Hi, our forklift dealers keep asking for a side-shifting fork positioner for 3-tonne trucks: it hangs on the carriage, moves the load sideways and sets the fork spread from the seat. Drivers in yards and loading bays change pallet widths all day, in rain and dust, and now climb down to kick the forks over. We'd build about 600 a year. It's sold through truck dealers, so it must suit many makes of truck. Price it mid-market: cost matters, but a failure in the field costs us a dealer.

It carries 3000 kg at a 500 mm load centre. Front and back follow ISO 2328 class 3A, and the frame is 1100 mm wide. The narrowest carriage is 940 mm, with a 19 mm notch in the middle of its top edge. Forks are 100 or 125 mm wide and 45 thick, with hooks as wide as the fork. Keep the forks' backs within 75 mm of the carriage face and the mass under 100 kg, because both eat truck capacity. I want at least 80 mm of shift each way at 80 mm/s. The forks should go from 320 mm or less to at least 900 over their outer faces, in 6 s at most either way, together and in step. If they snag or get pushed up, the frame stays on the truck.

Trucks give 7 l/min through four hoses with ISO 8434-1 12L ends. Count on 120 bar for shifting a full load and 80 for the forks. Relief is at 160, and a fork that jams there mustn't bend anything. A few badly set trucks reach 250, and nothing may burst. A dealer must be able to take out the fork-moving hydraulics for resealing with the frame still on the truck. We have the usual fabrication shop: machining, sheet work, welding, painting and assembly, with outside firms for castings, forgings, plastics, heat treatment, plating and hydraulic parts.

# The design

**What 3000 kg does at the carriage**

The load weighs 29.4 kN and hangs 500 mm in front of a 45 mm fork. If the forks' backs stand 64 mm off the carriage, the lever is 609 mm. With 475 mm between the upper and lower supports, the tilt pulls the top forward and presses the bottom back with 29.4 × 609 / 475 = 37.7 kN. These forces must pass through whatever slides.

The obvious layout is a sideshifter with a separate positioner hung on it. A class 3 lip is 21.5 mm thick and I leave as much again for the fork's hook, so each layer costs 43 mm. A second layer on a 64 mm frame makes 107, against 75 allowed. Its extra top and lower bars would also add over 40 kg. So there is one frame. Its front is the fork carriage, its back slides on the truck's, and all cylinders lie inside the 64 mm.

A thin anchor bar, 5 mm S355 plate, hooks over the truck's top lip and stays still. An 18 mm key in the carriage's notch holds it sideways. The frame's top bar hangs over it on two nylon saddle pads, each 390 mm long. Behind the anchor bar their solid skirts take the tilt: 37.7 kN over 780 × 11.5 mm is 4.2 MPa on average. Below, two HDPE pads of 207 × 47 mm see about 2 MPa. At full shift their outer ends reach 467.5 mm from the truck's middle, just inside the narrowest carriage's 470.

The top bar's rear leg is 16 mm thick. With the load spread evenly it carries 48 N/mm at a lever of 21 mm, which gives 24 MPa. With the forks wide open and shifted I estimate seven times that at the pads' outer ends, about 165 MPa. An 8 mm leg would see some 655 there, where S355 in a bar this thick yields at about 325, and could bend open and drop the load. The leg reaches 42 mm behind the carriage's face, inside the 43 that I leave for a fork's own hook.

**Shifting a full load**

Weight and both tilt forces press on greased plastic. At a friction of 0.12 the drag is 0.12 × (29.4 + 2 × 37.7) = 12.6 kN. I use a double-rod cylinder, so force and speed are alike both ways. With 20 mm rods, a 40 mm bore gives 11.3 kN at 120 bar and stalls. A 50 mm bore gives 71 mm/s at 7 l/min and is too slow. A 45 mm bore has 1276 mm²: 15.3 kN and 91 mm/s. Its 55 mm tube just fits between carriage and forks.

The rods only push. Each end stands in a slot in a lug under the top bar, with 1 mm of play, and a pin keeps it from dropping out. The cylinder therefore carries no weight when the pads wear. Its heads push on the ends of a shelf welded to the anchor bar.

**Two forks on one supply of oil**

Two cylinders in parallel need a flow divider. One that is good to 5% puts the forks 18 mm apart in a single 365 mm stroke. A right-and-left screw would stay in step, but its thread would lie open to yard dust. I put the cylinders in series instead. The lower one, bore 35 and rod 18, drives the upper one, bore 30. With the chromed rod at 17.96 mm, the first one's ring area is 708.8 mm² and the second one's piston 706.9, so they differ by 0.3%, or 1 mm a stroke.

Leakage still adds up, so each piston holds a bought 80 bar relief valve that passes oil from the rod's side to the base's. When one fork closes first, the pressure rises past 80 bar toward the truck's relief, and oil goes on through its piston and brings the other home. A fork that is dragged outward gives way at 4.0 kN on the upper cylinder and 5.7 on the lower.

Two 80 kg forks need perhaps 1.2 kN together. Opening gives 7.7 kN at 80 bar and closing 4.0. One-way orifices of 1.2 and 0.8 mm in the hose adapters keep the forks from snapping across. With a flow coefficient of 0.6, and the forks' drag taken off the 80 bar, I get about 4.2 s opening and 5.4 s closing.

**When one fork sticks**

Both carriers run on bronze bushes on one 25 mm guide rod, midway between the cylinders. A jammed fork takes the full 962 mm² × 16 MPa = 15.4 kN. Cylinder and fork contact are 50 mm apart, so the couple is 0.77 kN m. If the rod took it all at one section it would see 500 MPa. Both sides of the carrier share it, and I estimate 400, still to be tested. A 20 mm rod would see nearly twice that, past the roughly 750 MPa of tempered 42CrMo4. The rod runs at full diameter through 32 mm thick anchor blocks, which hold its ends straight. Spherical washers let the piston rods swivel in the carriers, which keeps that bending out of their threads.

The highest pressure comes from the sideshift pushing one fork against a wall on a 250 bar truck: 31.9 kN on 707 mm² is 451 bar between the cylinders. The larger barrel is thinnest under its head port, 3 mm over a short flat, where the hoop stress is 45.1 × 37 / 6 = 278 MPa in S355. Gland O-rings get back-up rings for this pressure.

**Holding on to the truck and the forks**

Two lower hooks catch the carriage's bottom lip. They do nothing under load, so I size them for a snag: 15 kN each, half the rated weight. Slanted slots and upright serrations set their height in 1.5 mm steps, and no load can slide them down without crossing the teeth.

Forks go on through a notch in the lower bar, 130 mm wide for a 125 mm hook. On the carrier a fork stands between a fixed jaw and a dog, 127 mm apart. The dog's second hole makes that 102 for narrow forks.

**Making it, 600 a year**

A rolled top-bar profile would need its own rolls for 624 m a year, so I mill both bars from S355. Side bars, gussets and lugs are simple S355 pieces, welded in a jig. The anchor blocks' seats are milled after welding, because the guide rod needs them in line. Carriers, hooks and hook seats have ribs, slots and teeth on several sides, so they are investment cast. Pads are moulded. Rods are 42CrMo4, ground and hard chromed; glands and pistons are ductile iron. Barrels are honed after their ports are welded on. Seals, valves, bushes and fittings are bought.

There are no cables. Three 8 × 1.5 mm tubes carry the fork oil. The two long ones run down behind the left side bar, which is set back 3 mm for them, and two clamps hold them. The anchor bar passes 2.5 mm behind these tubes at full shift.

The sideshift cylinder and pads go onto the anchor bar, and that unit goes up into the top bar. Fork cylinders, carriers, guide rod and blocks are joined on the bench, slid in from the front and held by four M10 screws from outside. They come out the same way.

**Against the brief**

- Load, 3000 kg at 500 mm: not met yet. The averages above are low, but with the forks wide open and shifted I estimate 29 MPa at the pads' outer ends. They will wear there first, and nylon creeps under such pressure: its creep in heat has to be worked out and tested, and so has the HDPE pads' own peak. The top bar is loaded most there too. Its rear leg sees about half its yield, with fatigue at its 2 mm root radius still to be worked out, but the leg's moment goes on into the web, the 13 mm wall between the pads and the forks' hooks. If the steel beside it doesn't help, 48 × 29 / 4.2 = 331 N/mm at 21 mm gives the web 247 MPa. The load's weight pushes the roof up, 22 mm behind the web's middle, and adds 30 MPa if it is spread evenly, or about 200 if it gathers at the ends as the tilt does. That makes up to 450 against a yield of 325, and the 15 mm roof over the pads fares little better. The bar could bend open there and drop the load, so web and roof must be thicker, worked out for both end loads and then tested; a thicker web costs mass and moves the forks forward. The model below still lacks this web and roof, the sideshift's relief valves and the stronger shelf, and it can't be released until it has them all. I also estimate 200 MPa at the lower bar's notch, whose inner corners are drawn sharp; they need a radius and a fatigue sum.
- Class 3A faces, 1100 mm width, 940 mm carriage, 19 mm notch, hose ends: met, with 508 mm over the lips front and back, a 935 mm anchor bar, an 18 mm key and four 12L ends.
- Many makes of truck: not shown. The top bar reaches 42 mm behind the carriage's face and the lower hooks' bolts 33, so the room there must be measured on the makes that the dealers sell.
- Forks of 100 and 125 mm: met, with only 2.5 mm a side at the loading notch. The notch also leaves the closed left fork only about 36 mm of lower lip. If a sum shows that this can't hold a fork whose tip is pushed up, the notch must move.
- Thickness: 64 mm of the 75 as drawn. Mass: 89 kg of the 100. Neither is settled until the thicker web and roof, the stronger shelf and the relief valves are counted in.
- Shift: met, about 98 mm each way after end play, for 80 asked. Speed: met, 91 mm/s for 80.
- Shifting a full load at 120 bar: to be tested. There is 15.3 kN for 12.6 at a friction of 0.12. It stalls at 0.146, and sooner once the frame's and forks' own weight is added.
- Spread: met, 286 to 1011 mm after play, where 320 to 900 would do.
- Time of 6 s, and staying in step: to be tested.
- Staying on when snagged: to be tested. The hooks' cast teeth bed in, so the bolts need retightening after 100 hours.
- Jam at 160 bar: to be tested, also with the sideshift pushing a fork against a wall. That gives 20.4 kN and, scaled from my 400 MPa, 530 in the guide rod; carriers and piston rods have to be worked out for it too.
- No burst at 250 bar: not met yet, and then to be proof tested. Pushing one fork against a wall there can bend the guide rod, and it brings the upper piston rod to its buckling load of about 32 kN. Through the lower piston's valve it also puts up to 451 − 80 = 371 bar on the truck's opening hose. Relief valves across the sideshift's two lines, one for each way and set at 160 bar, must cap that push at 1276 mm² × 16 MPa = 20.4 kN. Their block, its mounting and its lines to both elbows have to be worked out, with room left for the truck's hoses.
- Resealing on the truck: to be tried. The forks come off first. The tube clamps' screws face the truck, so on a wide carriage the frame must be shifted fully left to reach them past its end. The sideshift cylinder needs the frame off.
- Rain and dust: to be tested. Price: not costed.

One more weak spot is the end of the shelf's weld on the anchor bar. I estimate 30,000 to 45,000 reversals with a full load, so it needs inspecting in service. If it tears, only friction holds the frame and its load sideways, so shelf and weld must be made heavier until they outlast that count at full thrust in a fatigue test. A thicker plate alone won't do: the thrust runs 32.5 mm below the shelf and bends its ends up and down, and the anchor bar's 5 mm leg with them, so the whole joint has to be worked out.

design.py (build123d, millimetres) builds the pieces and their assembly, and ends with product, the parts list, where each made piece names the folder of its shop programs. Its other words: bodies: what moves as one, the first standing still; joins: how the copies of a body hold; joints: a tree, each at 0 in the pose drawn; stops: copies that meet at the end of a range; order: each copy with the way it comes from, and how far; show: about six seconds of the product at work; stands: false if it is held, hung or bolted down; mounted: what a wall, door or bench holds; part_of: the larger machine; carries: the load of its use; yearly: how many are made in a year; spec: the ratings, loads, sizes and flows of such a product; drives: what moves each axis; tools: tool points with their payload. Part 1 of 3:

FILE: design.py
"""Side-shifting fork positioner for forklift trucks: 1100 wide, ISO 2328 class 3A, 3000 kg.

x runs across the truck, +y forward to the forks, z up. y = 0 is the face of the truck's carriage.
"""
import math
from types import SimpleNamespace

from build123d import *


def sin(angle):
    return math.sin(math.radians(angle))


def cos(angle):
    return math.cos(math.radians(angle))


def tan(angle):
    return math.tan(math.radians(angle))


# ---------------------------------------------------------------- ISO 2328 class 3, on the fork side and the truck side
CLASS_HEIGHT = 508  # over the lips; 476 between their roots
LIP_H, LIP_T, LIP_ANGLE = 16, 21.5, 20
LIP_RUN = LIP_H * tan(LIP_ANGLE)
LIP_PLAY, LIP_SHORT = 0.5, 1  # a hook clears the flank of a lip, and stops short of its root
TRUCK_BOTTOM = 38  # lower lip of the truck's carriage
TRUCK_TOP = TRUCK_BOTTOM + CLASS_HEIGHT

# ---------------------------------------------------------------- frame
WIDTH, FRONT = 1100, 64
SIDE_W, SIDE_D, SIDE_H, SIDE_R = 30, 45, 475, 2
SIDE_REAR, SIDE_Z = 16, 58
SIDE_Y = SIDE_REAR + SIDE_D / 2
BAR_L = WIDTH - 2 * SIDE_W
INSIDE = BAR_L / 2
WELD_PREP = 8
BLOCK_SEAT, BLOCK_LEDGE, BLOCK_SEAT_R = 2, 6, 8  # an anchor block's seat, open to the front, and the ledge that it stops on
BACKREST_Z, BACKREST_THREAD, BACKREST_DEPTH = (85, 128, 466, 509), 12, 16

LOWER_Z, LOWER_H, LOWER_REAR, LOWER_CHAMFER = 42, 50, 5, 8
NOTCH_X, NOTCH_H = -40, 19  # the forks are hung on through it
FORK_W, NOTCH_PLAY = 125, 2.5  # the widest fork
NOTCH_W = FORK_W + 2 * NOTCH_PLAY
ROOT_R = 2

TOP_Z, TOP_H, TOP_REAR = 509, 72, -42  # its rear leg stays within the room of a fork's hook, twice LIP_T
ROOF_Z = TOP_Z + TOP_H
FORK_LIP = LOWER_Z + CLASS_HEIGHT - TOP_Z
WEB_REAR, WEB_FRONT = 8, 21
CHANNEL_REAR, CHANNEL_TOP, CHANNEL_LEAD, HOOK_EDGE = -26, 57, 0.5, 30
CHANNEL_Y = (CHANNEL_REAR + WEB_REAR) / 2
NOSE_R, ROOF_FRONT_R, ROOF_REAR_R = 6, 10, 8

GUSSET_LEG, GUSSET_TIP, GUSSET_T, GUSSET_HOLLOW, GUSSET_R = 50, 11.5, 15, 50, 5
EYE_D, EYE_W, EYE_SIDE, EYE_SLANT = 6, 45, 17, 20
EYE_GAP = 6
EYE_FOOT_R, EYE_KNEE_R, EYE_H = 7, 20, 47

LUG_X, LUG_L, LUG_W, LUG_H, LUG_SLANT = 300, 42, 38, 68, 28
LUG_STEP, LUG_FOOT = 4, 14
LUG_SLOT_W, LUG_SLOT_H, LUG_SLOT_DEPTH = 20.5, 42, 13.5
LUG_SEAT, LUG_SEAT_PLAY, LUG_SEAT_R, LUG_SEAT_FRONT = 2, 0.2, 5, 57.5  # a pocket in the top bar places each lug for welding
LUG_PLAY = 1  # at each end of the sideshift rod, for the pull of the lugs' welds
PIN_D, PIN_L, PIN_IN = 4, 35, 5

# ---------------------------------------------------------------- lower hooks and pads
HOOK_X = 264
SEAT_W, SEAT_WAIST, SEAT_FLARE_R, SEAT_FLARE_Z, SEAT_WAIST_Z = 168, 142, 12, 40, 17
SEAT_MID, SEAT_FRONT, SEAT_REAR = 7, WEB_FRONT, -3.5  # a fork's lower hook has the same room as its upper one
SEAT_PLATE_W, SEAT_PLATE_R, SEAT_PLATE_H = 132, 20, 44
SEAT_STEP_Z = TRUCK_BOTTOM - 3  # clears the truck's lip until a pad is worn right through
SEAT_BEVEL = 4  # sinks the welds, clear of the forks' hooks in front and of the pad behind
SEAT_RIB_FOOT, SEAT_POCKET_R, SEAT_LEG_R = 12, 18, 4
SEAT_HOLE_D, SEAT_HOLE_Z, SEAT_HOLE_DEPTH = 14, 43, 6
BOLT_D, BOLT_L, BOLT_PITCH, BOLT_Z, BOLT_HOLE = 16, 40, 68, 16.5, 17
BOLT_HEAD_D, BOLT_HEAD_H, BOLT_THREAD_PITCH = 29, 8, 2
BOLT_NECK, BOLT_NECK_D, BOLT_FLATS, BOLT_RELIEF_D, BOLT_RELIEF_W = 8, 19, 16.2, 13, 4
SLOT_RUN, SLOT_RISE, SLOT_OVER = 15, 7.5, 6  # each serration moves the hook 1.5: one step down and four up
SLOT_ANGLE = math.degrees(math.atan2(SLOT_RISE, SLOT_RUN))
SERRATION, SERRATION_DEPTH, SEAT_GROOVES, HOOK_GROOVES = 3, 1.2, 45, 39
HOOK_FACE = SEAT_REAR + 2 * SERRATION_DEPTH - SERRATION / 2
HOOK_W, HOOK_R, HOOK_REAR, HOOK_BROW, HOOK_CHIN = 115, 20, -31, 47, -21
HOOK_SHELF = TRUCK_BOTTOM - LIP_PLAY
HOOK_ROOT = LIP_RUN - LIP_T - LIP_PLAY
HOOK_TOP, HOOK_TIP = HOOK_SHELF + LIP_H - LIP_SHORT, HOOK_ROOT - (LIP_H - LIP_SHORT) * tan(LIP_ANGLE)
NUT_SEAT, NUT_ROOM, NUT_GAP = -14, 36, 30
HOOK_NOTCH_W, HOOK_NOTCH_H, HOOK_DENT_W, HOOK_DENT_Y = 36, 7, 16, -25
LOWER_PAD_L, LOWER_PAD_H, LOWER_PAD_R, LOWER_PAD_Z = 207, 47, 18, 48
PEGS, PEG_D, PEG_BORE, PEG_L, PEG_PITCH, PEG_Z = 4, 16, 10, 6, 50, 71
PEG_PLAY = 0.8  # off each peg, for the pad's shrinkage and warmth; only its ribs touch the hole as it goes in
PEG_RIBS, PEG_RIB_R, PEG_GRIP = 6, 0.8, 0.4  # crush ribs, and their interference on the diameter
GREASE_Y, GREASE_D, GREASE_DEPTH = 31, 4, 15  # from a nipple under the lower bar to the back of each pad
WEEPS, WEEP_D, WEEP_PITCH, WEEP_GROOVE = 3, 2, 8, 1.2  # a groove in the pad's back leads the grease to fine holes
DRAFT, CAST_R = 1, 1.5

# ---------------------------------------------------------------- anchor bar, which hangs still on the truck
ANCHOR_L, ANCHOR_T, ANCHOR_R, ANCHOR_Z = 935, 5, 4, 490
ANCHOR_H = TRUCK_TOP - ANCHOR_Z
ANCHOR_GROOVE = LIP_T + LIP_PLAY
ANCHOR_CORNER = 0.5  # the bends are milled out inside, so that it seats on a lip with any edge
WINDOW_W, WINDOW_DEPTH = 18.4, 7  # for the key
KEY_W, KEY_T, KEY_DEPTH, KEY_WELD = 18, 15, 14, 1.5  # in the carriage's 19 wide centre notch
SHELF_L, SHELF_W, SHELF_T = 270, 45, 5
PAD_X, PAD_L, PAD_WALL, PAD_RIB, PAD_PLAY, PAD_CELLS = 220, 390, 3, 2.2, 0.5, 27  # the nylon is conditioned to room moisture before it is fitted
PAD_H = TOP_Z + CHANNEL_TOP - TRUCK_TOP - ANCHOR_T
PAD_SKIRT = TRUCK_TOP + ANCHOR_T - TOP_Z - HOOK_EDGE  # solid, and bears on the anchor bar's rear leg as far down as the top bar's hook backs it
PAD_CHAMFER, PAD_DRAFT = 1.2, 0.6
PAD_FLUTE_D, PAD_FLUTE_L, PAD_NOTCH = 3, 19, 2  # lead grease from the cells down the loaded rear face
STOP_T, STOP_FOOT, STOP_TOP, STOP_CLEAR, STOP_FRONT = 8, 2, 13, 3, -0.5  # a steel stop at each end of a pad
PAD_TONGUE_L, PAD_TONGUE_Y = 6, 2  # passes in front of the stop, and lands on it if the pad is turned round
NIPPLE_THREAD, NIPPLE_STUD, NIPPLE_ROOM, NIPPLE_SINK = 6, 5.5, 12, 3.2  # sunk grease nipples
NIPPLE_X = 310  # over the upper pads' outer halves, which bear most
NIPPLE_TAP_L = NIPPLE_SINK + NIPPLE_STUD + 1.5

# ---------------------------------------------------------------- cylinders
# The master's ring area (35 less 18) equals the slave's piston area (30): piped in series, they travel alike.
SHIFT = SimpleNamespace(outer=55, bore=45, rod=20, thread=48, nose=34, y=29, z=455, stroke=100)
MASTER = SimpleNamespace(outer=45, bore=35, rod=18, thread=38, seat=35.5, nose=27, side=-1, head_port=20, base_port=-10)
SLAVE = SimpleNamespace(outer=40, bore=30, rod=16, thread=33, seat=30.5, nose=23, side=1, head_port=5, base_port=5)  # its ports lean back, clear of the carrier's way
FINE = 1.5  # pitch of the gland, rod and port threads
ROD_PLAY = 0.1  # off each rod; its hard chrome takes back 0.06
FIT = 0.05
PISTON_PLAY, BAND_PLAY = 0.3, 0.1
WELD_V = 3
RELIEF_W, RELIEF_DEPTH = 3, 2.5  # thread relief; the depth is on the diameter

WIPER_AT, WIPER_W, WIPER_DEPTH = 2, 4, 3  # seal grooves
WIPER_MOUTH, WIPER_PROUD = 3, 1  # the wiper's lip stands out through a mouth so much wider than the rod
SEAL_AT, SEAL_W, SEAL_DEPTH = 10, 5.5, 3
ROD_LAND, SEAL_GAP, ROD_RELIEF = 12, 0.2, 0.6  # a rod bears on one short land behind its seal; the bore is wider before and behind it
PISTON_SEAL_W, PISTON_SEAL_DEPTH, BAND_W, BAND_T = 5, 3, 5.6, 1.5
BACKUP_W = 1.4  # a back-up ring shares the groove of each gland's O-ring, on the air's side

HEAD_X, HEAD_L, HEAD_BOSS, HEAD_CHAMFER = 123, 41, 3, 14.5
HEAD_BEVEL = 2.8
SPIGOT_D, SPIGOT_L = 48, 4  # centres the head and backs a full-penetration weld
TAB_L, TAB_REAR, TAB_FRONT, TAB_TOP, TAB_R = 21.5, -23.5, 16, 40, 6
TAB_PLAY, TAB_END_PLAY = 0.3, 0.8
TAB_SLOT_END = SHELF_L / 2 - HEAD_X + TAB_END_PLAY
TAB_SLOT_Z = ANCHOR_Z - SHELF_T / 2 - SHIFT.z
ELBOW_X, ELBOW_Y, ELBOW_THREAD, ELBOW_STUD, ELBOW_DROP, ELBOW_L = 137, 15, 14, 11, 21, 41  # flat-faced port, ISO 9974-1 M14 x 1.5
HEX_AF, HEX_L = 41, 6
COLLAR_D, COLLAR_L, COLLAR_CORD, COLLAR_GROOVE_D, COLLAR_GROOVE_W = 50, 8, 2, 47, 4.1
COLLAR_SHOULDER = 2.4  # behind the O-ring; the gland is tightened against it
SHIFT_THREAD_L = 10
SHIFT_PISTON_L, SHIFT_BAND_AT = 56, 10
SHIFT_GLAND_X = HEAD_X + HEAD_L + HEX_L
SHIFT_GLAND_L = SHIFT_GLAND_X - SHIFT.stroke - SHIFT_PISTON_L / 2
SHIFT_TIP_X = LUG_X + LUG_SLOT_DEPTH - LUG_PLAY
SHIFT_ROD_L = SHIFT_TIP_X - SHIFT_PISTON_L / 2
NECK_D, NECK_W = 13, 6.5  # the lug's pin lies in it, clear of both flanks
TIP_D, TIP_LEAD = 18, 2  # a cone opens the seals at the tip, and another behind the neck
STUB_THREAD, STUB_L = 12, 19
PILOT_D, PILOT_L, PILOT_PLAY = 14, 7, 0.03  # ground with the rod, and keeps the two rods in line

GUIDE_Y, GUIDE_Z, GUIDE_D, CYLINDER_PITCH, STROKE = 39, 279, 25, 75, 365
GUIDE_PLAY = 0.5  # between each end of the guide rod and its side bar
BLOCK_T, BLOCK_CHAMFER, BLOCK_OVER = 30 + BLOCK_SEAT, 17, 20
BLOCK_REBATE, BLOCK_LEAD = BLOCK_SEAT + 0.5, 1  # takes the side bar's ledge
BLOCK_REAR, BLOCK_FRONT = SIDE_REAR - GUIDE_Y, SIDE_REAR + SIDE_D - GUIDE_Y  # flush with the side bar, clear of a fork's shank
BLOCK_X = INSIDE + BLOCK_SEAT - BLOCK_T
BLOCK_REACH = {1: 123, -1: 101}  # from the guide rod, past the cylinder
BLOCK_SCREWS = {1: (319, 389), -1: (231, 259)}
BLOCK_SCREW_Y, BLOCK_SCREW_L = 41, 45
M10_HOLE, M10_BORE, M10_SINK = 11, 17, 12
LOCK_WASHERS = {8: (8.1, 12.7, 2), 10: (10.5, 16, 1), 12: (13, 18, 1.1)}  # bore, outside and thickness, by thread
TUBE_WAY_R, TUBE_WAY_DEPTH = 20, 4

GLAND_X, FLANGE_L, GLAND_NOTCH_W, GLAND_NOTCH_DEPTH = 18.5, 5, 6, 4
GLAND_THREAD_L, GLAND_LAND_END, GLAND_L = 12, 43.5, 51.5
GLAND_RING_AT, GLAND_CORD, GLAND_GROOVE_W, GLAND_GROOVE_DEPTH = 33, 2.5, 4.7, 2
BARREL_X = GLAND_X + FLANGE_L
CAP_L, CAP_PLUG = 14, 4
CAP_SPIGOT_D, CAP_SPIGOT_L, CAP_SCREW_L, CAP_THREAD_L = 20, 9, 20, 13
DOWEL_D, DOWEL_L, DOWEL_AT = 5, 12, 15
BARREL_L = BLOCK_X - CAP_L - BARREL_X
BARREL_THREAD_L, BARREL_CORE_L, BARREL_SEAT_L, BARREL_LEAD = 14, 19, 39, 3
UNDERCUT, UNDERCUT_L = 2, 6  # the head port opens into a wider ring of the bore, where no seal touches its edge
PISTON_BODY, PISTON_SEAL_AT, PISTON_BAND_AT, HUB_D = 23, 8, 17, 25
PISTON_X = GLAND_X + GLAND_L + STROKE
PISTON_L = BLOCK_X - CAP_L - CAP_PLUG - PISTON_X
ROD_STUB_L, ROD_OIL_D, ROD_CROSS_D, ROD_OIL_AT = 14, 3.5, 3, 5  # oil reaches the piston's valve through the rod's end
VALVE_THREAD, VALVE_PITCH, VALVE_STUD, VALVE_AF, VALVE_HEAD = 10, 1, 9, 13, 8
VALVE_ROOM, VALVE_SINK, HUB_HOLE = 19, 9, 4
ROD_TIP, ROD_THREAD, ROD_THREAD_L, ROD_RAMP = 139, 14, 135, 5
ROD_SHOULDER = ROD_TIP + PISTON_X
ROD_L = ROD_SHOULDER + ROD_STUB_L

PORT_W, PORT_H, PORT_AXIS, PORT_FLAT = 20, 25, 16, 1
PORT_FOOT_D, PORT_FOOT_H, PORT_FLAT_L = 14, 2.5, 16
HEAD_PORT_X, HEAD_PORT_L, BASE_PORT_X, BASE_PORT_L = 53, 57, 446, 26
PORT_THREAD, PORT_THREAD_L, PORT_DRILL_L = 12, 14, 17  # flat-faced port, ISO 9974-1 M12 x 1.5
PORT_HOLE_D, PORT_HOLE_AT = 5, 15

# ---------------------------------------------------------------- fork carriers: X outward, Y toward the ear, Z forward
FORK_GAP = 1.5  # the fork leans on the bars, not on the carrier
CARRIER_FACE = FRONT - GUIDE_Y - FORK_GAP
CARRIER_BACK, JAW_TOP = 19, 45
SLEEVE_D, SLEEVE_FROM, SLEEVE_TO = 38, 35, 107
SLEEVE_MIDDLE = (SLEEVE_FROM + SLEEVE_TO) / 2
ARM_Y, ARM_W, ARM_BACK, ARM_END = 35, 46, 7, 152
TONGUE_W, TONGUE_CHAMFER, TONGUE_END = 32, 3, -9
JAW_X, JAW_LEAD = 142.5, 3  # 285 over the closed forks, 1015 over the open ones
EAR_FROM, EAR_TO, EAR_R, EAR_TOP, EAR_NECK, EAR_SPREAD, EAR_HOLE = 42, 62, 15, 93, 80, 16, 17
# The rod swivels in the ear, so that the guide rod alone takes the moment of a fork that sticks.
BALL_BORE, BALL_D, BALL_H, BALL_R = 15, 28, 5, 22  # spherical washer DIN 6319 C for M14
CONE_D, CONE_SLOPE, EAR_PLAY = 27, 30, 0.5  # its 120 degree seat, and the play that the lock nut leaves
BALL_CENTRE = BALL_H - math.sqrt(BALL_R ** 2 - (BALL_BORE / 2) ** 2)
BALL_PROUD = BALL_CENTRE + BALL_R / cos(CONE_SLOPE) - CONE_D / 2 * tan(CONE_SLOPE)
TROUGH_FROM, TROUGH_W, TROUGH_FLOOR_W, TROUGH_DEPTH = 62, 27, 12, 8
DOG_AT, DOG_THREAD = (3, 28), 12  # for forks 125 and 100 wide
DOG_L, DOG_W, DOG_HOLE, DOG_BORE, DOG_SINK, DOG_SCREW_L = 25, 40, 13, 19, 13, 25
DOG_H = JAW_TOP - CARRIER_FACE
DOG_LAND, DOG_RELIEF = 10, 0.5  # it bears on the fork low down, where it is solid
TENON_W, TENON_L, TENON_H = 5, 31, 2.5  # takes the dog's thrust and keeps it square
TENON_PLAY, KEYWAY_R = 0.3, 0.5
BUSH_D, BUSH_L, BUSH_GRIP, SCRAPER_L = 30, 25, 0.09, 4
BUSH_BORE = GUIDE_D + 0.06  # pressing it in closes it by as much
THIN_NUT_H = 7

# ---------------------------------------------------------------- oil lines
BRACKET_X, BRACKET_W, BRACKET_H, BRACKET_T, BRACKET_R = -440, 79, 87, 4, 4
BRACKET_FRONT, BRACKET_WING, BRACKET_FOOT, BRACKET_CORNER, BRACKET_RELIEF = 16, -27, -22, 10, 3
BRACKET_SCREWS, BRACKET_SCREW_Y, BRACKET_SCREW_L, M8_HOLE = (-407, -375), 0, 16, 9
UNION_Y, OPEN_Z, CLOSE_Z, UNION_THREAD, UNION_HOLE = -11, 653, 618, 14, 14.5
UNION_HEX, UNION_L, UNION_STUD, ADAPTER_X, ADAPTER_DEPTH = 6, 25, 34, -414, 8
ADAPTER_HEX, RESTRICTOR_HEX, HOSE_END_D, HOSE_END_L = 16, 33, 18, 9  # hose ends: ISO 8434-1 12L, M18 x 1.5
FITTING_HEX, FITTING_L, FITTING_STUD, TUBE_NUT_AF, TUBE_NUT_L, TUBE_IN = 5, 23, 12, 17, 15, 14  # ISO 8434-1 8L
TUBE_D, TUBE_WALL, TUBE_R = 8, 1.5, 17
TUBE_PITCH = 14
CLAMP_X = -INSIDE - SIDE_W / 2
OPEN_X, CLOSE_X = CLAMP_X - TUBE_PITCH / 2, CLAMP_X + TUBE_PITCH / 2
TOP_KINK_X, HAIRPIN_X = -484, -221
CLOSE_JOG, CROSS_JOG, CROSS_X, CROSS_Y = (-360, -300), (140, 190), 8, 10
TUBE_BED, TUBE_BED_Z = 3, 230  # the left side bar is set back under the long tubes, from this height up
CLAMP_ZS = (348, 475)  # twin clamps, above the closing tube's bend and below the anchor bar's way
CLAMP_L, CLAMP_W, CLAMP_T, CLAMP_GAP = 28, 16, 7, 1  # each half, and the gap that the screw draws on
CLAMP_THREAD, CLAMP_SCREW_L, CLAMP_HEAD, CLAMP_HOLE, CLAMP_SINK = 4, 20, 8.96, 4.3, 9.4  # ISO 10642 M4
CLAMP_CORE, CLAMP_TAP_L, CLAMP_DRILL_L = 3.3, 7.5, 10
CLAMP_LEAD = 0.5  # at both mouths of each seat, so that no tube bears on an edge

X, Y, Z = Vector(1, 0, 0), Vector(0, 1, 0), Vector(0, 0, 1)
BASE = (Align.CENTER, Align.CENTER, Align.MIN)


def outline(corners):
    """A closed sketch through corners (u, v), or (u, v, radius) where they are rounded."""
    with BuildSketch() as sketch:
        Polygon(*[corner[:2] for corner in corners], align=None)
        for corner in corners:
            if len(corner) == 3:
                fillet(sketch.vertices().sort_by_distance((*corner[:2], 0))[0], corner[2])
    return sketch.sketch


def section(points):
    """The half section of a round piece, through points (diameter, z)."""
    return Plane.XZ * outline([(d / 2, z) for d, z in points])


def groove(root, rim, middle, width):
    """The section of a square groove between two diameters."""
    return section([(root, middle - width / 2), (rim, middle - width / 2), (rim, middle + width / 2), (root, middle + width / 2)])


def hexagon(flats, start, length):
    """A chamfered hexagon along z."""
    corners = flats / cos(30)
    bevel = (corners - flats) / 2 * tan(30) + 0.2
    with BuildPart() as part:
        with BuildSketch(Plane.XY.offset(start)):
            RegularPolygon(flats / 2, 6, major_radius=False)
        extrude(amount=length)
        end = start + length
        revolve(section([(0, start), (flats - 0.5, start), (corners + 0.2, start + bevel), (corners + 0.2, end - bevel), (flats - 0.5, end), (0, end)]), Axis.Z, mode=Mode.INTERSECT)
    return part.part


def at(point, way, up=None):
    """A place whose z axis points along way and whose x axis points along up."""
    way = Vector(way)
    return Plane(origin=point, x_dir=up or (X if abs(way.Z) > 0.9 else Z), z_dir=way).location


# ================================================================ frame
LUG_SEAT_XS = [side * (LUG_X + LUG_L / 2) for side in (-1, 1)]


def make_top_bar():
    """Fork lip in front, slide channel behind."""
    root = FORK_LIP - LIP_H
    with BuildPart() as part:
        with BuildSketch(Plane.YZ):
            add(outline([(WEB_REAR, 0), (FRONT, 0, NOSE_R), (FRONT, FORK_LIP, ROOT_R), (FRONT - LIP_T + LIP_RUN, FORK_LIP), (FRONT - LIP_T, root, ROOT_R),
                         (WEB_FRONT, root, ROOT_R), (WEB_FRONT, TOP_H, ROOF_FRONT_R), (TOP_REAR, TOP_H, ROOF_REAR_R), (TOP_REAR, HOOK_EDGE),
                         (CHANNEL_REAR - CHANNEL_LEAD, HOOK_EDGE), (CHANNEL_REAR, HOOK_EDGE + CHANNEL_LEAD), (CHANNEL_REAR, CHANNEL_TOP, ROOT_R), (WEB_REAR, CHANNEL_TOP, ROOT_R)]))
        extrude(amount=BAR_L / 2, both=True)
        with BuildSketch():
            with Locations(*[(x, 0) for x in LUG_SEAT_XS]):
                RectangleRounded(LUG_L + LUG_SEAT_PLAY, LUG_SEAT_FRONT, LUG_SEAT_R, align=(Align.CENTER, Align.MIN))
        extrude(amount=LUG_SEAT, mode=Mode.SUBTRACT)
        with Locations(*[(x, BRACKET_SCREW_Y, TOP_H) for x in BRACKET_SCREWS]):
            Hole(8 / 2, TOP_H - CHANNEL_TOP)
        with Locations((-NIPPLE_X, CHANNEL_Y, TOP_H), (NIPPLE_X, CHANNEL_Y, TOP_H)):
            CounterBoreHole(NIPPLE_THREAD / 2, NIPPLE_ROOM / 2, NIPPLE_SINK, TOP_H - CHANNEL_TOP)
    return part.part


PAD_PEG_XS = [(k - (PEGS - 1) / 2) * PEG_PITCH for k in range(PEGS)]
PEG_XS = [side * HOOK_X + x for side in (-1, 1) for x in PAD_PEG_XS]


def make_lower_bar():
    """Carries the lower fork lip, the loading notch, and the peg holes and grease ways of the lower pads."""
    with BuildPart() as part:
        with BuildSketch(Plane.YZ):
            add(outline([(LOWER_REAR, LIP_H), (FRONT - LIP_T, LIP_H, ROOT_R), (FRONT - LIP_T + LIP_RUN, 0), (FRONT, 0), (FRONT, LOWER_H),
                         (LOWER_REAR + LOWER_CHAMFER, LOWER_H), (LOWER_REAR, LOWER_H - LOWER_CHAMFER)]))
        extrude(amount=BAR_L / 2, both=True)
        with Locations((NOTCH_X, FRONT / 2, 0)):
            Box(NOTCH_W, 2 * FRONT, NOTCH_H, align=BASE, mode=Mode.SUBTRACT)
        with Locations(*[at((x, LOWER_REAR, PEG_Z - LOWER_Z), -Y) for x in PEG_XS]):
            Hole(PEG_D / 2, PEG_L + 1)
        chamfer(part.edges(Select.LAST).filter_by(GeomType.CIRCLE).group_by(Axis.Y)[0], 0.5)
        with Locations(*[at((x, GREASE_Y, LIP_H), -Z) for x in (-HOOK_X, HOOK_X)]):
            CounterBoreHole(NIPPLE_THREAD / 2, NIPPLE_ROOM / 2, NIPPLE_SINK, NIPPLE_TAP_L)
            Hole((NIPPLE_THREAD - 1) / 2, GREASE_DEPTH)
        with Locations(*[at((x, LOWER_REAR, PEG_Z - LOWER_Z), -Y) for x in (-HOOK_X, HOOK_X)]):
            Hole(GREASE_D / 2, GREASE_Y - LOWER_REAR)
    return part.part


WELD_PREPS = ((0, LOWER_Z + LOWER_H - SIDE_Z), (SIDE_H, TOP_Z - SIDE_Z))  # from each end of a side bar to the edge of the bar that it meets


def rear_face(side, z):
    """Where a side bar's rear face lies, z above its lower end."""
    return -SIDE_D / 2 + (TUBE_BED if side < 0 and z > TUBE_BED_Z - SIDE_Z else 0)


CLAMP_HOLES = [(CLAMP_X + INSIDE, TUBE_BED - SIDE_D / 2, z - SIDE_Z) for z in CLAMP_ZS]


def block_ends(side):
    """Where an anchor block begins and ends, along its side bar."""
    return sorted(GUIDE_Z - SIDE_Z + side * v for v in (-BLOCK_OVER, BLOCK_REACH[side]))


def make_side_bar(side):
    """Its inner face lies at x = 0. Bevelled for the welds and tapped for a load backrest; both blocks' seats are milled in the welded frame."""
    low, high = block_ends(side)
    with BuildPart() as part:
        with BuildSketch():
            with Locations((side * SIDE_W / 2, 0)):
                RectangleRounded(SIDE_W, SIDE_D, SIDE_R)
        extrude(amount=SIDE_H)
        if side < 0:
            bed, start = rear_face(side, SIDE_H), TUBE_BED_Z - SIDE_Z
            with BuildSketch(Plane.YZ):
                add(outline([(-SIDE_D, start), (bed, start, ROOT_R), (bed, SIDE_H), (-SIDE_D, SIDE_H)]))
            extrude(amount=-SIDE_W, mode=Mode.SUBTRACT)
            with Locations(*[at(hole, -Y) for hole in CLAMP_HOLES]):
                Hole(CLAMP_THREAD / 2, CLAMP_TAP_L)
                Hole(CLAMP_CORE / 2, CLAMP_DRILL_L)
        for end, stop in WELD_PREPS:
            stop -= math.copysign(WELD_PREP / 2, stop - end)
            for y in (rear_face(side, end), SIDE_D / 2):
                with BuildSketch(Plane.XY.offset(end)):
                    Polygon((0, y - WELD_PREP), (side * WELD_PREP, y), (0, y + WELD_PREP), align=None)
                extrude(amount=stop - end, mode=Mode.SUBTRACT)
                with Locations(at((0, y, stop), side * X)):
                    Cone(WELD_PREP, 0, WELD_PREP, align=BASE, mode=Mode.SUBTRACT)
        with Locations(*[at((side * SIDE_W, 0, z - SIDE_Z), side * X) for z in BACKREST_Z]):
            Hole(BACKREST_THREAD / 2, BACKREST_DEPTH)
            Hole(10.2 / 2, BACKREST_DEPTH + 5)
        with Locations(*[at((side * SIDE_W, BLOCK_SCREW_Y - SIDE_Y, z - SIDE_Z), side * X) for z in BLOCK_SCREWS[side]]):
            CounterBoreHole(M10_HOLE / 2, M10_BORE / 2, M10_SINK)
        with BuildSketch(Plane.XZ.offset(-SIDE_D / 2)):
            with Locations((side * (BLOCK_SEAT - BLOCK_SEAT_R), (low + high) / 2)):
                SlotCenterToCenter(high - low, 2 * BLOCK_SEAT_R, rotation=90)
        extrude(amount=SIDE_D - BLOCK_LEDGE, mode=Mode.SUBTRACT)
    return part.part


def make_left_side_bar():
    """Also has the bed for the long oil tubes, tapped for their clamps."""
    return make_side_bar(-1)


def make_right_side_bar():
    return make_side_bar(1)


def make_gusset():
    with BuildPart() as part:
        with BuildSketch() as sketch:
            with BuildLine():
                Polyline((GUSSET_TIP, GUSSET_LEG), (0, GUSSET_LEG), (0, 0), (GUSSET_LEG, 0), (GUSSET_LEG, GUSSET_TIP))
                RadiusArc((GUSSET_LEG, GUSSET_TIP), (GUSSET_TIP, GUSSET_LEG), GUSSET_HOLLOW)
            make_face()
            fillet(sketch.vertices(), GUSSET_R)
        extrude(amount=GUSSET_T)
    return part.part


def make_lug(side):
    """The sideshift rod pushes on the floor of its slot, and a pin keeps the rod from dropping out. Its inner face lies at x = 0."""
    half, top = LUG_W / 2, LUG_H + LUG_SEAT
    with BuildPart() as part:
        with BuildSketch(Plane.YZ):
            add(outline([(-half, 0), (half, 0), (half, LUG_H - LUG_FOOT - LUG_STEP), (half + LUG_STEP, LUG_H - LUG_FOOT), (half + LUG_STEP, top), (-half, top)]))
        extrude(amount=side * LUG_L)
        with BuildSketch(Plane.XZ):
            Polygon((side * (LUG_L - LUG_SLANT), 0), (side * LUG_L, 0), (side * LUG_L, LUG_SLANT), align=None)
        extrude(amount=LUG_W, both=True, mode=Mode.SUBTRACT)
        with BuildSketch(Plane.YZ):
            SlotOverall(2 * LUG_SLOT_H, LUG_SLOT_W, rotation=90)
        extrude(amount=side * LUG_SLOT_DEPTH, mode=Mode.SUBTRACT)
        with Locations(at((side * PIN_IN, half, PIN_IN), Y)):
            Hole(PIN_D / 2)
    return part.part


def make_left_lug():
    return make_lug(-1)


def make_right_lug():
    return make_lug(1)


def bends(points, radii):
    """Start, middle and end of the arc at each inner corner of a bent rod or tube."""
    arcs = []
    for before, corner, after, radius in zip(points, points[1:], points[2:], radii):
        into, out = (corner - before).normalized(), (after - corner).normalized()
        half = into.get_angle(out) / 2
        arcs.append((corner - into * radius * tan(half), corner + (out - into).normalized() * radius * (1 / cos(half) - 1), corner + out * radius * tan(half)))
    return arcs


def make_bent(points, radii, diameter, wall=None):
    with BuildPart() as part:
        with BuildLine() as path:
            last = points[0]
            for start, middle, end in bends(points, radii):
                if (start - last).length > 0.01:
                    Line(last, start)
                ThreePointArc(start, middle, end)
                last = end
            Line(last, points[-1])
        with BuildSketch(Plane(origin=points[0], z_dir=points[1] - points[0])):
            Circle(diameter / 2)
            if wall:
                Circle(diameter / 2 - wall, mode=Mode.SUBTRACT)
        sweep(path=path.wire())
    return part.part


EYE_SHOULDER = EYE_W / 2 - (EYE_H - EYE_SIDE) * tan(EYE_SLANT)
EYE_CROWN_R = EYE_SHOULDER / tan(45 - EYE_SLANT / 2)
EYE_HALF = [(EYE_GAP / 2, 0), (EYE_W / 2, 0), (EYE_W / 2, EYE_SIDE), (EYE_SHOULDER, EYE_H)]
EYE_POINTS = [Vector(x, 0, z) for x, z in EYE_HALF] + [Vector(-x, 0, z) for x, z in reversed(EYE_HALF)]
EYE_RADII = [EYE_FOOT_R, EYE_KNEE_R, EYE_CROWN_R, EYE_CROWN_R, EYE_KNEE_R, EYE_FOOT_R]


def make_lifting_eye():
    return make_bent(EYE_POINTS, EYE_RADII, EYE_D)


# ================================================================ lower hooks and pads
def serrations(face, inward, count):
    """Upright 90 degree grooves in a face at y = face."""
    with BuildSketch() as sketch:
        with GridLocations(SERRATION, 0, count, 1):
            Polygon((-SERRATION_DEPTH, face), (SERRATION_DEPTH, face), (0, face + inward * SERRATION_DEPTH), align=None)
    return sketch.sketch


def make_hook_seat():
    """Welded under the lower bar. The hook rides up its slanted slots and locks in its serrations."""
    waist, plate, top = SEAT_WAIST / 2, SEAT_PLATE_W / 2, LOWER_Z + LIP_H
    slots = [(x, BOLT_Z + SLOT_RISE / 2) for x in (-BOLT_PITCH / 2, BOLT_PITCH / 2)]
    pocket, arch = SEAT_POCKET_R + SLOT_RUN / 2, SEAT_POCKET_R / cos(SLOT_ANGLE)
    with BuildPart() as part:
        with BuildSketch(Plane.XZ.offset(-SEAT_MID)):
            add(outline([(-plate, 0, SEAT_PLATE_R), (plate, 0, SEAT_PLATE_R), (plate, SEAT_PLATE_H), (-plate, SEAT_PLATE_H)]))
            with Locations(*[(x + SLOT_OVER / 2 * cos(SLOT_ANGLE), z - SLOT_OVER / 2 * sin(SLOT_ANGLE)) for x, z in slots]):
                SlotCenterToCenter(math.hypot(SLOT_RUN, SLOT_RISE) + SLOT_OVER, BOLT_HOLE, rotation=-SLOT_ANGLE, mode=Mode.SUBTRACT)
        extrude(amount=SEAT_MID - SEAT_REAR)
        with BuildSketch(Plane.YZ):
            add(outline([(LOWER_REAR, SEAT_STEP_Z, CAST_R), (LOWER_REAR, SEAT_PLATE_H), (SEAT_REAR, SEAT_PLATE_H), (SEAT_REAR, SEAT_STEP_Z)]))
        extrude(amount=plate, both=True, mode=Mode.SUBTRACT)
        with BuildSketch(Plane.XZ.offset(-SEAT_MID)) as body:
            half = [(BOLT_PITCH / 2, 0), (BOLT_PITCH / 2, SEAT_WAIST_Z), (waist, SEAT_WAIST_Z), (waist, SEAT_FLARE_Z, SEAT_FLARE_R), (SEAT_W / 2, SEAT_FLARE_Z), (SEAT_W / 2, top)]
            add(outline(half + [(-x, *rest) for x, *rest in reversed(half)]))
            for x, z in slots:
                rise = pocket * tan(SLOT_ANGLE)
                add(outline([(x - pocket, 0), (x + pocket, 0), (x + pocket, z + arch - rise, SEAT_POCKET_R), (x - pocket, z + arch + rise, SEAT_POCKET_R)]), mode=Mode.SUBTRACT)
            fillet([v for v in body.vertices() if abs(v.Y - SEAT_WAIST_Z) < 0.01], SEAT_LEG_R)
        extrude(amount=SEAT_MID - SEAT_FRONT)
        with BuildSketch(Plane.YZ):
            Polygon((SEAT_RIB_FOOT, 0), (SEAT_FRONT, 0), (SEAT_FRONT, SEAT_WAIST_Z), align=None)
        extrude(amount=BOLT_PITCH / 2, both=True, mode=Mode.SUBTRACT)
        chamfer(part.edges().filter_by(Axis.X).group_by(Axis.Z)[-1], SEAT_BEVEL)
        with Locations(at((0, SEAT_FRONT, SEAT_HOLE_Z), Y)):
            Hole(SEAT_HOLE_D / 2, SEAT_HOLE_DEPTH)
        fillet(part.edges(Select.LAST).filter_by(GeomType.CIRCLE).sort_by(Axis.Y)[0], CAST_R)
        extrude(serrations(SEAT_REAR, 1, SEAT_GROOVES), amount=SEAT_STEP_Z, dir=Z, mode=Mode.SUBTRACT)
    return part.part


def make_lower_hook():
    """Its lip takes the ISO 2328 class 3 lower lip of the truck's carriage."""
    half, notch = HOOK_W / 2, HOOK_NOTCH_W / 2
    with BuildPart() as part:
        with BuildSketch(Plane.YZ):
            add(outline([(HOOK_FACE, 0), (HOOK_FACE, HOOK_SHELF), (HOOK_ROOT, HOOK_SHELF, 1), (HOOK_TIP, HOOK_TOP), (HOOK_REAR, HOOK_TOP, 4), (HOOK_REAR, HOOK_BROW), (HOOK_CHIN, 0)]))
        extrude(amount=half, both=True)
        with BuildSketch(Plane.XZ):
            add(outline([(-half, 0, HOOK_R), (-notch, 0), (HOOK_NOTCH_H - notch, HOOK_NOTCH_H), (notch - HOOK_NOTCH_H, HOOK_NOTCH_H), (notch, 0), (half, 0, HOOK_R), (half, HOOK_TOP), (-half, HOOK_TOP)]))
        extrude(amount=-HOOK_REAR, mode=Mode.INTERSECT)
        with BuildPart(mode=Mode.SUBTRACT) as pockets:
            with BuildSketch(Plane.XZ.offset(-NUT_SEAT)):
                with Locations((-BOLT_PITCH / 2, BOLT_Z), (BOLT_PITCH / 2, BOLT_Z)):
                    Circle(NUT_ROOM / 2)
                    Rectangle(NUT_GAP, NUT_ROOM, align=(Align.CENTER, Align.MAX))
            extrude(amount=-HOOK_REAR)
            with BuildSketch(Plane.XZ.offset(-HOOK_DENT_Y)):
                RectangleRounded(HOOK_DENT_W, HOOK_BROW, 3, align=(Align.CENTER, Align.MIN))
            extrude(amount=-HOOK_REAR)
            fillet([edge for floor in pockets.faces().filter_by(Axis.Y).sort_by(Axis.Y)[-3:] for edge in floor.edges()], CAST_R)
        with Locations(*[at((way * BOLT_PITCH / 2, NUT_SEAT, BOLT_Z), -Y) for way in (-1, 1)]):
            Hole(BOLT_HOLE / 2)
        extrude(serrations(HOOK_FACE, -1, HOOK_GROOVES), amount=HOOK_SHELF, dir=Z, mode=Mode.SUBTRACT)
    return part.part


BOLT_SHANK = [(BOLT_D - 2, -BOLT_L), (BOLT_D, 1 - BOLT_L), (BOLT_D, -BOLT_NECK), (BOLT_NECK_D, -BOLT_NECK), (BOLT_NECK_D, 0), (BOLT_HEAD_D, 0)]
BOLT_HEAD = [(BOLT_HEAD_D, BOLT_HEAD_H - 2), (BOLT_HEAD_D - 4, BOLT_HEAD_H)]
BOLT_RELIEF = (BOLT_RELIEF_D, -BOLT_NECK - BOLT_RELIEF_W / 2, BOLT_RELIEF_W)


def make_hook_bolt():
    """Flat round head; two flats on its neck ride in the seat's slot and keep it from turning."""
    with BuildPart() as part:
        revolve(section([(0, -BOLT_L), *BOLT_SHANK, *BOLT_HEAD, (0, BOLT_HEAD_H)]), Axis.Z)
        revolve(groove(BOLT_RELIEF[0], BOLT_NECK_D, *BOLT_RELIEF[1:]), Axis.Z, mode=Mode.SUBTRACT)
        with BuildSketch():
            Circle(BOLT_HEAD_D / 2)
            Rectangle(BOLT_HEAD_D, BOLT_FLATS, mode=Mode.SUBTRACT)
        extrude(amount=-BOLT_NECK, mode=Mode.SUBTRACT)
    return part.part


def make_pad_greaseway():
    """A groove across a lower pad's back, and the holes that lead from it to the sliding face."""
    with BuildPart() as part:
        with BuildSketch():
            with Locations((0, PEG_Z - LOWER_PAD_Z)):
                SlotCenterToCenter((WEEPS - 1) * WEEP_PITCH, GREASE_D, rotation=90)
        extrude(amount=WEEP_GROOVE, taper=DRAFT)
        with Locations((0, PEG_Z - LOWER_PAD_Z)), GridLocations(0, WEEP_PITCH, 1, WEEPS):
            Cone(WEEP_D / 2 + LOWER_REAR * tan(DRAFT), WEEP_D / 2, LOWER_REAR, align=BASE)
    return part.part

def make_lower_pad():
    """Slides on the truck's carriage, which keeps it on its hollow pegs. Its back lies on z = 0."""
    half, peg_y, taper = LOWER_PAD_L / 2, PEG_Z - LOWER_PAD_Z, PEG_L * tan(PAD_DRAFT)
    with BuildPart() as part:
        with BuildSketch():
            add(outline([(-half, 0, 1), (half, 0, 1), (half, LOWER_PAD_H, LOWER_PAD_R), (-half, LOWER_PAD_H, LOWER_PAD_R)]))
        extrude(amount=LOWER_REAR, taper=DRAFT)
        pegs = [Vector(x, peg_y, -PEG_L) for x in PAD_PEG_XS]
        with Locations(*pegs):
            Cone((PEG_D - PEG_PLAY) / 2 - taper, (PEG_D - PEG_PLAY) / 2, PEG_L, align=BASE)
            Cone(PEG_BORE / 2, PEG_BORE / 2 - (PEG_L + 1) * tan(DRAFT), PEG_L + 1, align=BASE, mode=Mode.SUBTRACT)
        chamfer([face.outer_wire().edge() for face in part.faces().group_by(Axis.Z)[0]], 0.8)
        with Locations(*[peg + Z for peg in pegs]), PolarLocations((PEG_D + PEG_GRIP) / 2 - PEG_RIB_R, PEG_RIBS, 30):
            Cone(PEG_RIB_R - taper, PEG_RIB_R, PEG_L - 1, align=BASE)
        add(make_pad_greaseway(), mode=Mode.SUBTRACT)
    return part.part


# ================================================================ anchor bar and upper pads
def saddle(out, foot, corner=ANCHOR_R):
    """The truck's top lip grown by out, from its top at z = 0 down to z = foot."""
    rear = lambda z: -ANCHOR_GROOVE + (z + LIP_H) * tan(LIP_ANGLE) - out / cos(LIP_ANGLE)
    return outline([(out, foot), (out, out, corner + out), (rear(out), out, corner + out), (rear(foot), foot)])


def make_anchor_bar():
    """Hooks over the ISO 2328 class 3 top lip of the truck's carriage, whose top lies at z = 0."""
    with BuildPart() as part:
        with BuildSketch(Plane.YZ):
            add(saddle(ANCHOR_T, -ANCHOR_H))
            add(saddle(0, -ANCHOR_H, ANCHOR_CORNER), mode=Mode.SUBTRACT)
            with Locations(Location((-ANCHOR_GROOVE + LIP_SHORT * tan(LIP_ANGLE), LIP_SHORT - LIP_H), -LIP_ANGLE)):
                Rectangle(2 * ANCHOR_T + 2, ANCHOR_H, align=(Align.CENTER, Align.MAX), mode=Mode.SUBTRACT)
        extrude(amount=ANCHOR_L / 2, both=True)
        with Locations((0, 0, -WINDOW_DEPTH)):
            Box(WINDOW_W, 4 * ANCHOR_GROOVE, ANCHOR_H, align=BASE, mode=Mode.SUBTRACT)
    return part.part


def make_centre_key():
    """Fills the anchor bar's window, where it is welded, and stands in the carriage's centre notch. Its y is the anchor bar's z."""
    with BuildPart() as part:
        with BuildSketch():
            add(saddle(ANCHOR_T - KEY_WELD, -WINDOW_DEPTH))
            with Locations((-LIP_PLAY, 0)):
                Rectangle(KEY_T, KEY_DEPTH, align=(Align.MAX, Align.MAX))
        extrude(amount=KEY_W)
    return part.part


def make_pad_stop():
    """Welded on the anchor bar's crown; takes the drag of an upper pad. Its y is the anchor bar's z."""
    rear, front = CHANNEL_REAR + STOP_CLEAR, STOP_FRONT
    with BuildPart() as part:
        with BuildSketch():
            add(outline([(rear, STOP_FOOT), (front, STOP_FOOT), (front, STOP_TOP, ROOT_R), (rear, STOP_TOP, ROOT_R)]))
            add(saddle(ANCHOR_T, -LIP_H), mode=Mode.SUBTRACT)
        extrude(amount=STOP_T)
    return part.part


def make_shelf():
    """Welded under the anchor bar; its ends take the sideshift cylinder's thrust."""
    with BuildPart() as part:
        Box(SHELF_L, SHELF_W, SHELF_T, align=(Align.CENTER, Align.MIN, Align.MAX))
    return part.part


PAD_W = WEB_REAR - CHANNEL_REAR - 2 * PAD_PLAY
PAD_SADDLE = Plane.YZ.shift_origin((0, 0, -PAD_H - ANCHOR_T))
PAD_FOOT = Plane.XY.offset(-PAD_H - PAD_SKIRT)


def make_pad_body():
    """Widest at its foot, so that the top bar's hook meets the solid skirt first."""
    with BuildPart() as part:
        with BuildSketch(PAD_FOOT):
            with Locations((0, CHANNEL_Y)):
                Rectangle(PAD_L, PAD_W)
        extrude(amount=PAD_H + PAD_SKIRT, taper=PAD_DRAFT)
    return part.part


def make_pad_cells():
    """Two rows of grease cells above the anchor bar's crown, whose ribs are staggered. Every second rear cell feeds a flute in the rear face."""
    length, width = PAD_L - 2 * PAD_WALL + PAD_RIB, (PAD_W - 2 * PAD_WALL + PAD_RIB) / 2
    pitch = length / PAD_CELLS
    rows = {-1: [k * pitch for k in range(PAD_CELLS + 1)], 1: [0, *((k + 0.5) * pitch for k in range(PAD_CELLS)), length]}
    with BuildPart() as part:
        with BuildSketch():
            for row, ribs in rows.items():
                for start, end in zip(ribs, ribs[1:]):
                    with Locations(((start + end - length) / 2, CHANNEL_Y + row * width / 2)):
                        RectangleRounded(end - start - PAD_RIB, width - PAD_RIB, 0.8)
        extrude(amount=-PAD_H, taper=PAD_DRAFT)
        extrude(PAD_SADDLE * saddle(ANCHOR_T + PAD_WALL, -LIP_H), amount=PAD_L, both=True, mode=Mode.SUBTRACT)
        with Locations(*[(rib + (pitch - length) / 2, CHANNEL_Y - PAD_W / 2, 0) for rib in rows[-1][:-1:2]]):
            Cone(PAD_FLUTE_D / 2 - PAD_FLUTE_L * tan(DRAFT), PAD_FLUTE_D / 2, PAD_FLUTE_L, align=(Align.CENTER, Align.CENTER, Align.MAX))
            Box(PAD_NOTCH, PAD_WALL + 1, PAD_NOTCH, align=(Align.CENTER, Align.MIN, Align.MAX))
        add(make_pad_body(), mode=Mode.INTERSECT)
    return part.part


def make_upper_pad():
    """A saddle whose cells hold grease; it lies on the anchor bar between two stops, one way round only. The top lies at z = 0."""
    with BuildPart() as part:
        add(make_pad_body())
        chamfer(part.edges().group_by(Axis.Z)[-1], PAD_CHAMFER)
        with BuildSketch(PAD_FOOT):
            with Locations((0, PAD_TONGUE_Y)):
                RectangleRounded(PAD_L + 2 * PAD_TONGUE_L, PAD_WALL, 0.8)
        extrude(amount=PAD_H + PAD_SKIRT - PAD_CHAMFER - 0.3, taper=PAD_DRAFT)
        extrude(PAD_SADDLE * saddle(ANCHOR_T, -LIP_H), amount=PAD_L, both=True, mode=Mode.SUBTRACT)
        add(make_pad_cells(), mode=Mode.SUBTRACT)
    return part.part


# ================================================================ sideshift cylinder
def seal_grooves(cylinder):
    """Root diameter, middle and width of the wiper's and the rod seal's grooves, from a gland's outer face."""
    return [(cylinder.rod + 2 * WIPER_DEPTH, WIPER_AT + WIPER_W / 2, WIPER_W), (cylinder.rod + 2 * SEAL_DEPTH, SEAL_AT + SEAL_W / 2, SEAL_W)]


def piston_grooves(cylinder, seal, bands):
    """Root diameter, middle and width of a piston's grooves."""
    return [(cylinder.bore - 2 * PISTON_SEAL_DEPTH, seal, PISTON_SEAL_W)] + [(cylinder.bore - BAND_PLAY - 2 * BAND_T, z, BAND_W) for z in bands]


SHIFT_TUBE_END = [(SHIFT.outer, HEAD_X - WELD_V - 1), (SPIGOT_D - FIT, HEAD_X - 1), (SPIGOT_D - FIT, HEAD_X + SPIGOT_L - 0.5), (SPIGOT_D - 0.6, HEAD_X + SPIGOT_L)]
SHIFT_TUBE_MOUTH = [(SHIFT.bore + 1.2, HEAD_X + SPIGOT_L), (SHIFT.bore, HEAD_X + SPIGOT_L - BARREL_LEAD)]


def make_shift_tube():
    """A spigot and a weld bevel at each end. It is honed after its heads are welded on."""
    end = SHIFT_TUBE_END + SHIFT_TUBE_MOUTH
    with BuildPart() as part:
        revolve(section(end + [(d, -z) for d, z in reversed(end)]), Axis.Z)
    return part.part


def head_outline(tab):
    """The head across its axis: round behind, square in front, with or without its tab."""
    r = SHIFT.outer / 2
    with BuildSketch() as sketch:
        Circle(r)
        Polygon((0, -r), (r, -r), (r, r - HEAD_CHAMFER), (r - HEAD_CHAMFER, r), (0, r), align=None)
        if tab:
            Polygon((TAB_REAR, 0), (TAB_FRONT, 0), (TAB_FRONT, TAB_TOP), (TAB_REAR, TAB_TOP), align=None)
            fillet([v for v in sketch.vertices() if min(abs(v.X - TAB_REAR), abs(v.X - TAB_FRONT)) < 0.01 and 0 < v.Y < r], TAB_R)
    return sketch.sketch


HEAD_CORE = SHIFT.thread - FINE
HEAD_THREAD_END = HEAD_L - COLLAR_L - SHIFT_THREAD_L - 0.5
HEAD_MOUTH = [(COLLAR_D + 1, HEAD_L), (COLLAR_D, HEAD_L - 1.2), (COLLAR_D, HEAD_L - COLLAR_L)]


def make_right_head():
    """Takes the tube at x = 0 and a gland at its far end; the slot in its tab slides over the shelf. The gland's seat is bored after welding."""
    r = SHIFT.outer / 2
    bore = [(0, 0), (SPIGOT_D, 0), (SPIGOT_D, SPIGOT_L), (HEAD_CORE, SPIGOT_L), (HEAD_CORE, HEAD_THREAD_END), (SHIFT.thread, HEAD_THREAD_END), (SHIFT.thread, HEAD_L - COLLAR_L), *reversed(HEAD_MOUTH), (0, HEAD_L)]
    with BuildPart() as part:
        with BuildSketch(Plane.YZ):
            Circle(r)
        extrude(amount=HEAD_BOSS)
        chamfer(part.edges().sort_by(Axis.X)[0], HEAD_BEVEL)
        extrude(Plane.YZ.offset(HEAD_BOSS) * head_outline(True), amount=TAB_L, dir=X)
        extrude(Plane.YZ.offset(HEAD_BOSS) * head_outline(False), amount=HEAD_L - HEAD_BOSS, dir=X)
        with Locations((0, 0, TAB_SLOT_Z)):
            Box(2 * TAB_SLOT_END, 2 * SHIFT.outer, SHELF_T + 2 * TAB_PLAY, mode=Mode.SUBTRACT)
        revolve(outline([(x, d / 2) for d, x in bore]), Axis.X, mode=Mode.SUBTRACT)
        with Locations((ELBOW_X - HEAD_X, ELBOW_Y, -r)):
            Cylinder(ELBOW_THREAD / 2, r, align=BASE, mode=Mode.SUBTRACT)
    return part.part


def make_left_head():
    with BuildPart() as part:
        add(mirror(make_right_head(), Plane.YZ, mode=Mode.PRIVATE))
    return part.part


SHIFT_COLLAR_END = HEX_L + COLLAR_L
SHIFT_THREAD_END = SHIFT_COLLAR_END + SHIFT_THREAD_L
SHIFT_GLAND_SHAPE = [(COLLAR_D - FIT, 0), (COLLAR_D - FIT, SHIFT_COLLAR_END), (SHIFT.thread, SHIFT_COLLAR_END), (SHIFT.thread, SHIFT_THREAD_END - 1), (SHIFT.thread - 2, SHIFT_THREAD_END),
                     (SHIFT.nose, SHIFT_THREAD_END), (SHIFT.nose, SHIFT_GLAND_L - 1), (SHIFT.nose - 2, SHIFT_GLAND_L)]
SHIFT_GROOVE_AT = SHIFT_COLLAR_END - COLLAR_SHOULDER - COLLAR_GROOVE_W / 2
SHIFT_RING_AT, SHIFT_BACKUP_AT = SHIFT_GROOVE_AT + BACKUP_W / 2, SHIFT_GROOVE_AT - COLLAR_GROOVE_W / 2
SHIFT_GLAND_GROOVES = [(COLLAR_GROOVE_D, SHIFT_GROOVE_AT, COLLAR_GROOVE_W), (SHIFT.thread - RELIEF_DEPTH, SHIFT_COLLAR_END + RELIEF_W / 2, RELIEF_W)]


def gland_mouth(cylinder):
    """The bore from a gland's outer face to its rod seal."""
    mouth, gap = cylinder.rod + WIPER_MOUTH, cylinder.rod + SEAL_GAP
    return [(mouth + 0.6, 0), (mouth, 0.3), (mouth, WIPER_AT + 1), (gap, WIPER_AT + 1), (gap, SEAL_AT + 1), (cylinder.rod, SEAL_AT + 2)]


def gland_throat(cylinder, length):
    """The bore from a gland's nose to the land that guides the rod."""
    wide, land = cylinder.rod + ROD_RELIEF, SEAL_AT + SEAL_W + ROD_LAND
    return [(wide + 0.6, length), (wide, length - 0.3), (wide, land + 1), (cylinder.rod, land)]


def gland_bore(cylinder, length):
    return gland_throat(cylinder, length) + gland_mouth(cylinder)[::-1]


def make_shift_gland():
    """Guides and seals a rod; oil passes round its nose, which stops the piston."""
    with BuildPart() as part:
        revolve(section(SHIFT_GLAND_SHAPE + gland_bore(SHIFT, SHIFT_GLAND_L)), Axis.Z)
        for root, middle, width in SHIFT_GLAND_GROOVES:
            revolve(groove(root, SHIFT.outer, middle, width), Axis.Z, mode=Mode.SUBTRACT)
        for root, middle, width in seal_grooves(SHIFT):
            revolve(groove(root, 0, middle, width), Axis.Z, mode=Mode.SUBTRACT)
        with BuildSketch():
            Circle(SHIFT.outer / 2)
            RegularPolygon(HEX_AF / 2, 6, major_radius=False, mode=Mode.SUBTRACT)
        extrude(amount=HEX_L, mode=Mode.SUBTRACT)
    return part.part


SHIFT_PISTON_GROOVES = piston_grooves(SHIFT, 0, (-SHIFT_BAND_AT, SHIFT_BAND_AT))
STUB_TAP_L, STUB_DRILL_L = STUB_L + 2.3, STUB_L + 4.8
PILOT_DEPTH = PILOT_L + 0.5


def make_shift_piston():
    """A rod is centred in each face and screws into it; the holes are blind, so that no oil passes the seal."""
    with BuildPart() as part:
        Cylinder((SHIFT.bore - PISTON_PLAY) / 2, SHIFT_PISTON_L)
        chamfer(part.edges().filter_by(GeomType.CIRCLE), 1)
        for root, middle, width in SHIFT_PISTON_GROOVES:
            revolve(groove(root, SHIFT.bore, middle, width), Axis.Z, mode=Mode.SUBTRACT)
        with Locations(*[at(way * Z * SHIFT_PISTON_L / 2, way * Z) for way in (-1, 1)]):
            CounterSinkHole(PILOT_D / 2, PILOT_D / 2 + 0.3, PILOT_DEPTH, 90)
            Hole(STUB_THREAD / 2, STUB_TAP_L)
            Hole((STUB_THREAD - FINE) / 2, STUB_DRILL_L)
    return part.part


NECK_AT = SHIFT_TIP_X - LUG_X - PIN_IN
NECK_FROM, NECK_TO = NECK_AT - NECK_W / 2, NECK_AT + NECK_W / 2
SHIFT_ROD_TIP = [(TIP_D, 0), (SHIFT.rod - ROD_PLAY, TIP_LEAD)]
SHIFT_ROD_NECK = [(SHIFT.rod - ROD_PLAY, NECK_FROM - 0.4), (SHIFT.rod - ROD_PLAY - 0.8, NECK_FROM), (TIP_D, NECK_TO), (SHIFT.rod - ROD_PLAY, NECK_TO + TIP_LEAD)]
PILOT_END = SHIFT_ROD_L + PILOT_L
SHIFT_ROD_STUB = [(SHIFT.rod - ROD_PLAY, SHIFT_ROD_L), (PILOT_D - PILOT_PLAY, SHIFT_ROD_L), (PILOT_D - PILOT_PLAY, PILOT_END - 0.5), (PILOT_D - 1, PILOT_END), (STUB_THREAD, PILOT_END),
                  (STUB_THREAD, SHIFT_ROD_L + STUB_L - 1), (STUB_THREAD - 2, SHIFT_ROD_L + STUB_L)]
SHIFT_ROD_GROOVES = [(NECK_D, NECK_AT, NECK_W), (STUB_THREAD - RELIEF_DEPTH, PILOT_END + RELIEF_W / 2, RELIEF_W)]


def make_shift_rod():
    with BuildPart() as part:
        revolve(section([(0, 0), *SHIFT_ROD_TIP, *SHIFT_ROD_NECK, *SHIFT_ROD_STUB, (0, SHIFT_ROD_L + STUB_L)]), Axis.Z)
        for root, middle, width in SHIFT_ROD_GROOVES:
            revolve(groove(root, SHIFT.rod, middle, width), Axis.Z, mode=Mode.SUBTRACT)
    return part.part


# ================================================================ positioning cylinders: z runs from the gland toward the base
def barrel_mouth(cylinder):
    """The gland's end of the bore, as bored for its thread and its land, with a lead-in for the seals."""
    core = cylinder.thread - FINE
    return [(cylinder.thread + 0.6, 0), (core, 1), (core, BARREL_CORE_L), (cylinder.seat, BARREL_CORE_L + BARREL_LEAD), (cylinder.seat, BARREL_SEAT_L)]


def barrel_ports(cylinder):
    """For each oil hole: its angle about the barrel and its place along it."""
    return [(0, HEAD_PORT_X + PORT_HOLE_AT - BARREL_X), (cylinder.head_port - cylinder.base_port, BASE_PORT_X + PORT_HOLE_AT - BARREL_X)]


def barrel_undercut(cylinder):
    """The ring under the head port, with a slope on each side for the piston seal."""
    middle, wide = barrel_ports(cylinder)[0][1], cylinder.bore + UNDERCUT
    return [(cylinder.seat, BARREL_SEAT_L), (wide, middle - UNDERCUT_L / 2), (wide, middle + UNDERCUT_L / 2), (cylinder.bore, middle + UNDERCUT_L / 2 + BARREL_LEAD)]
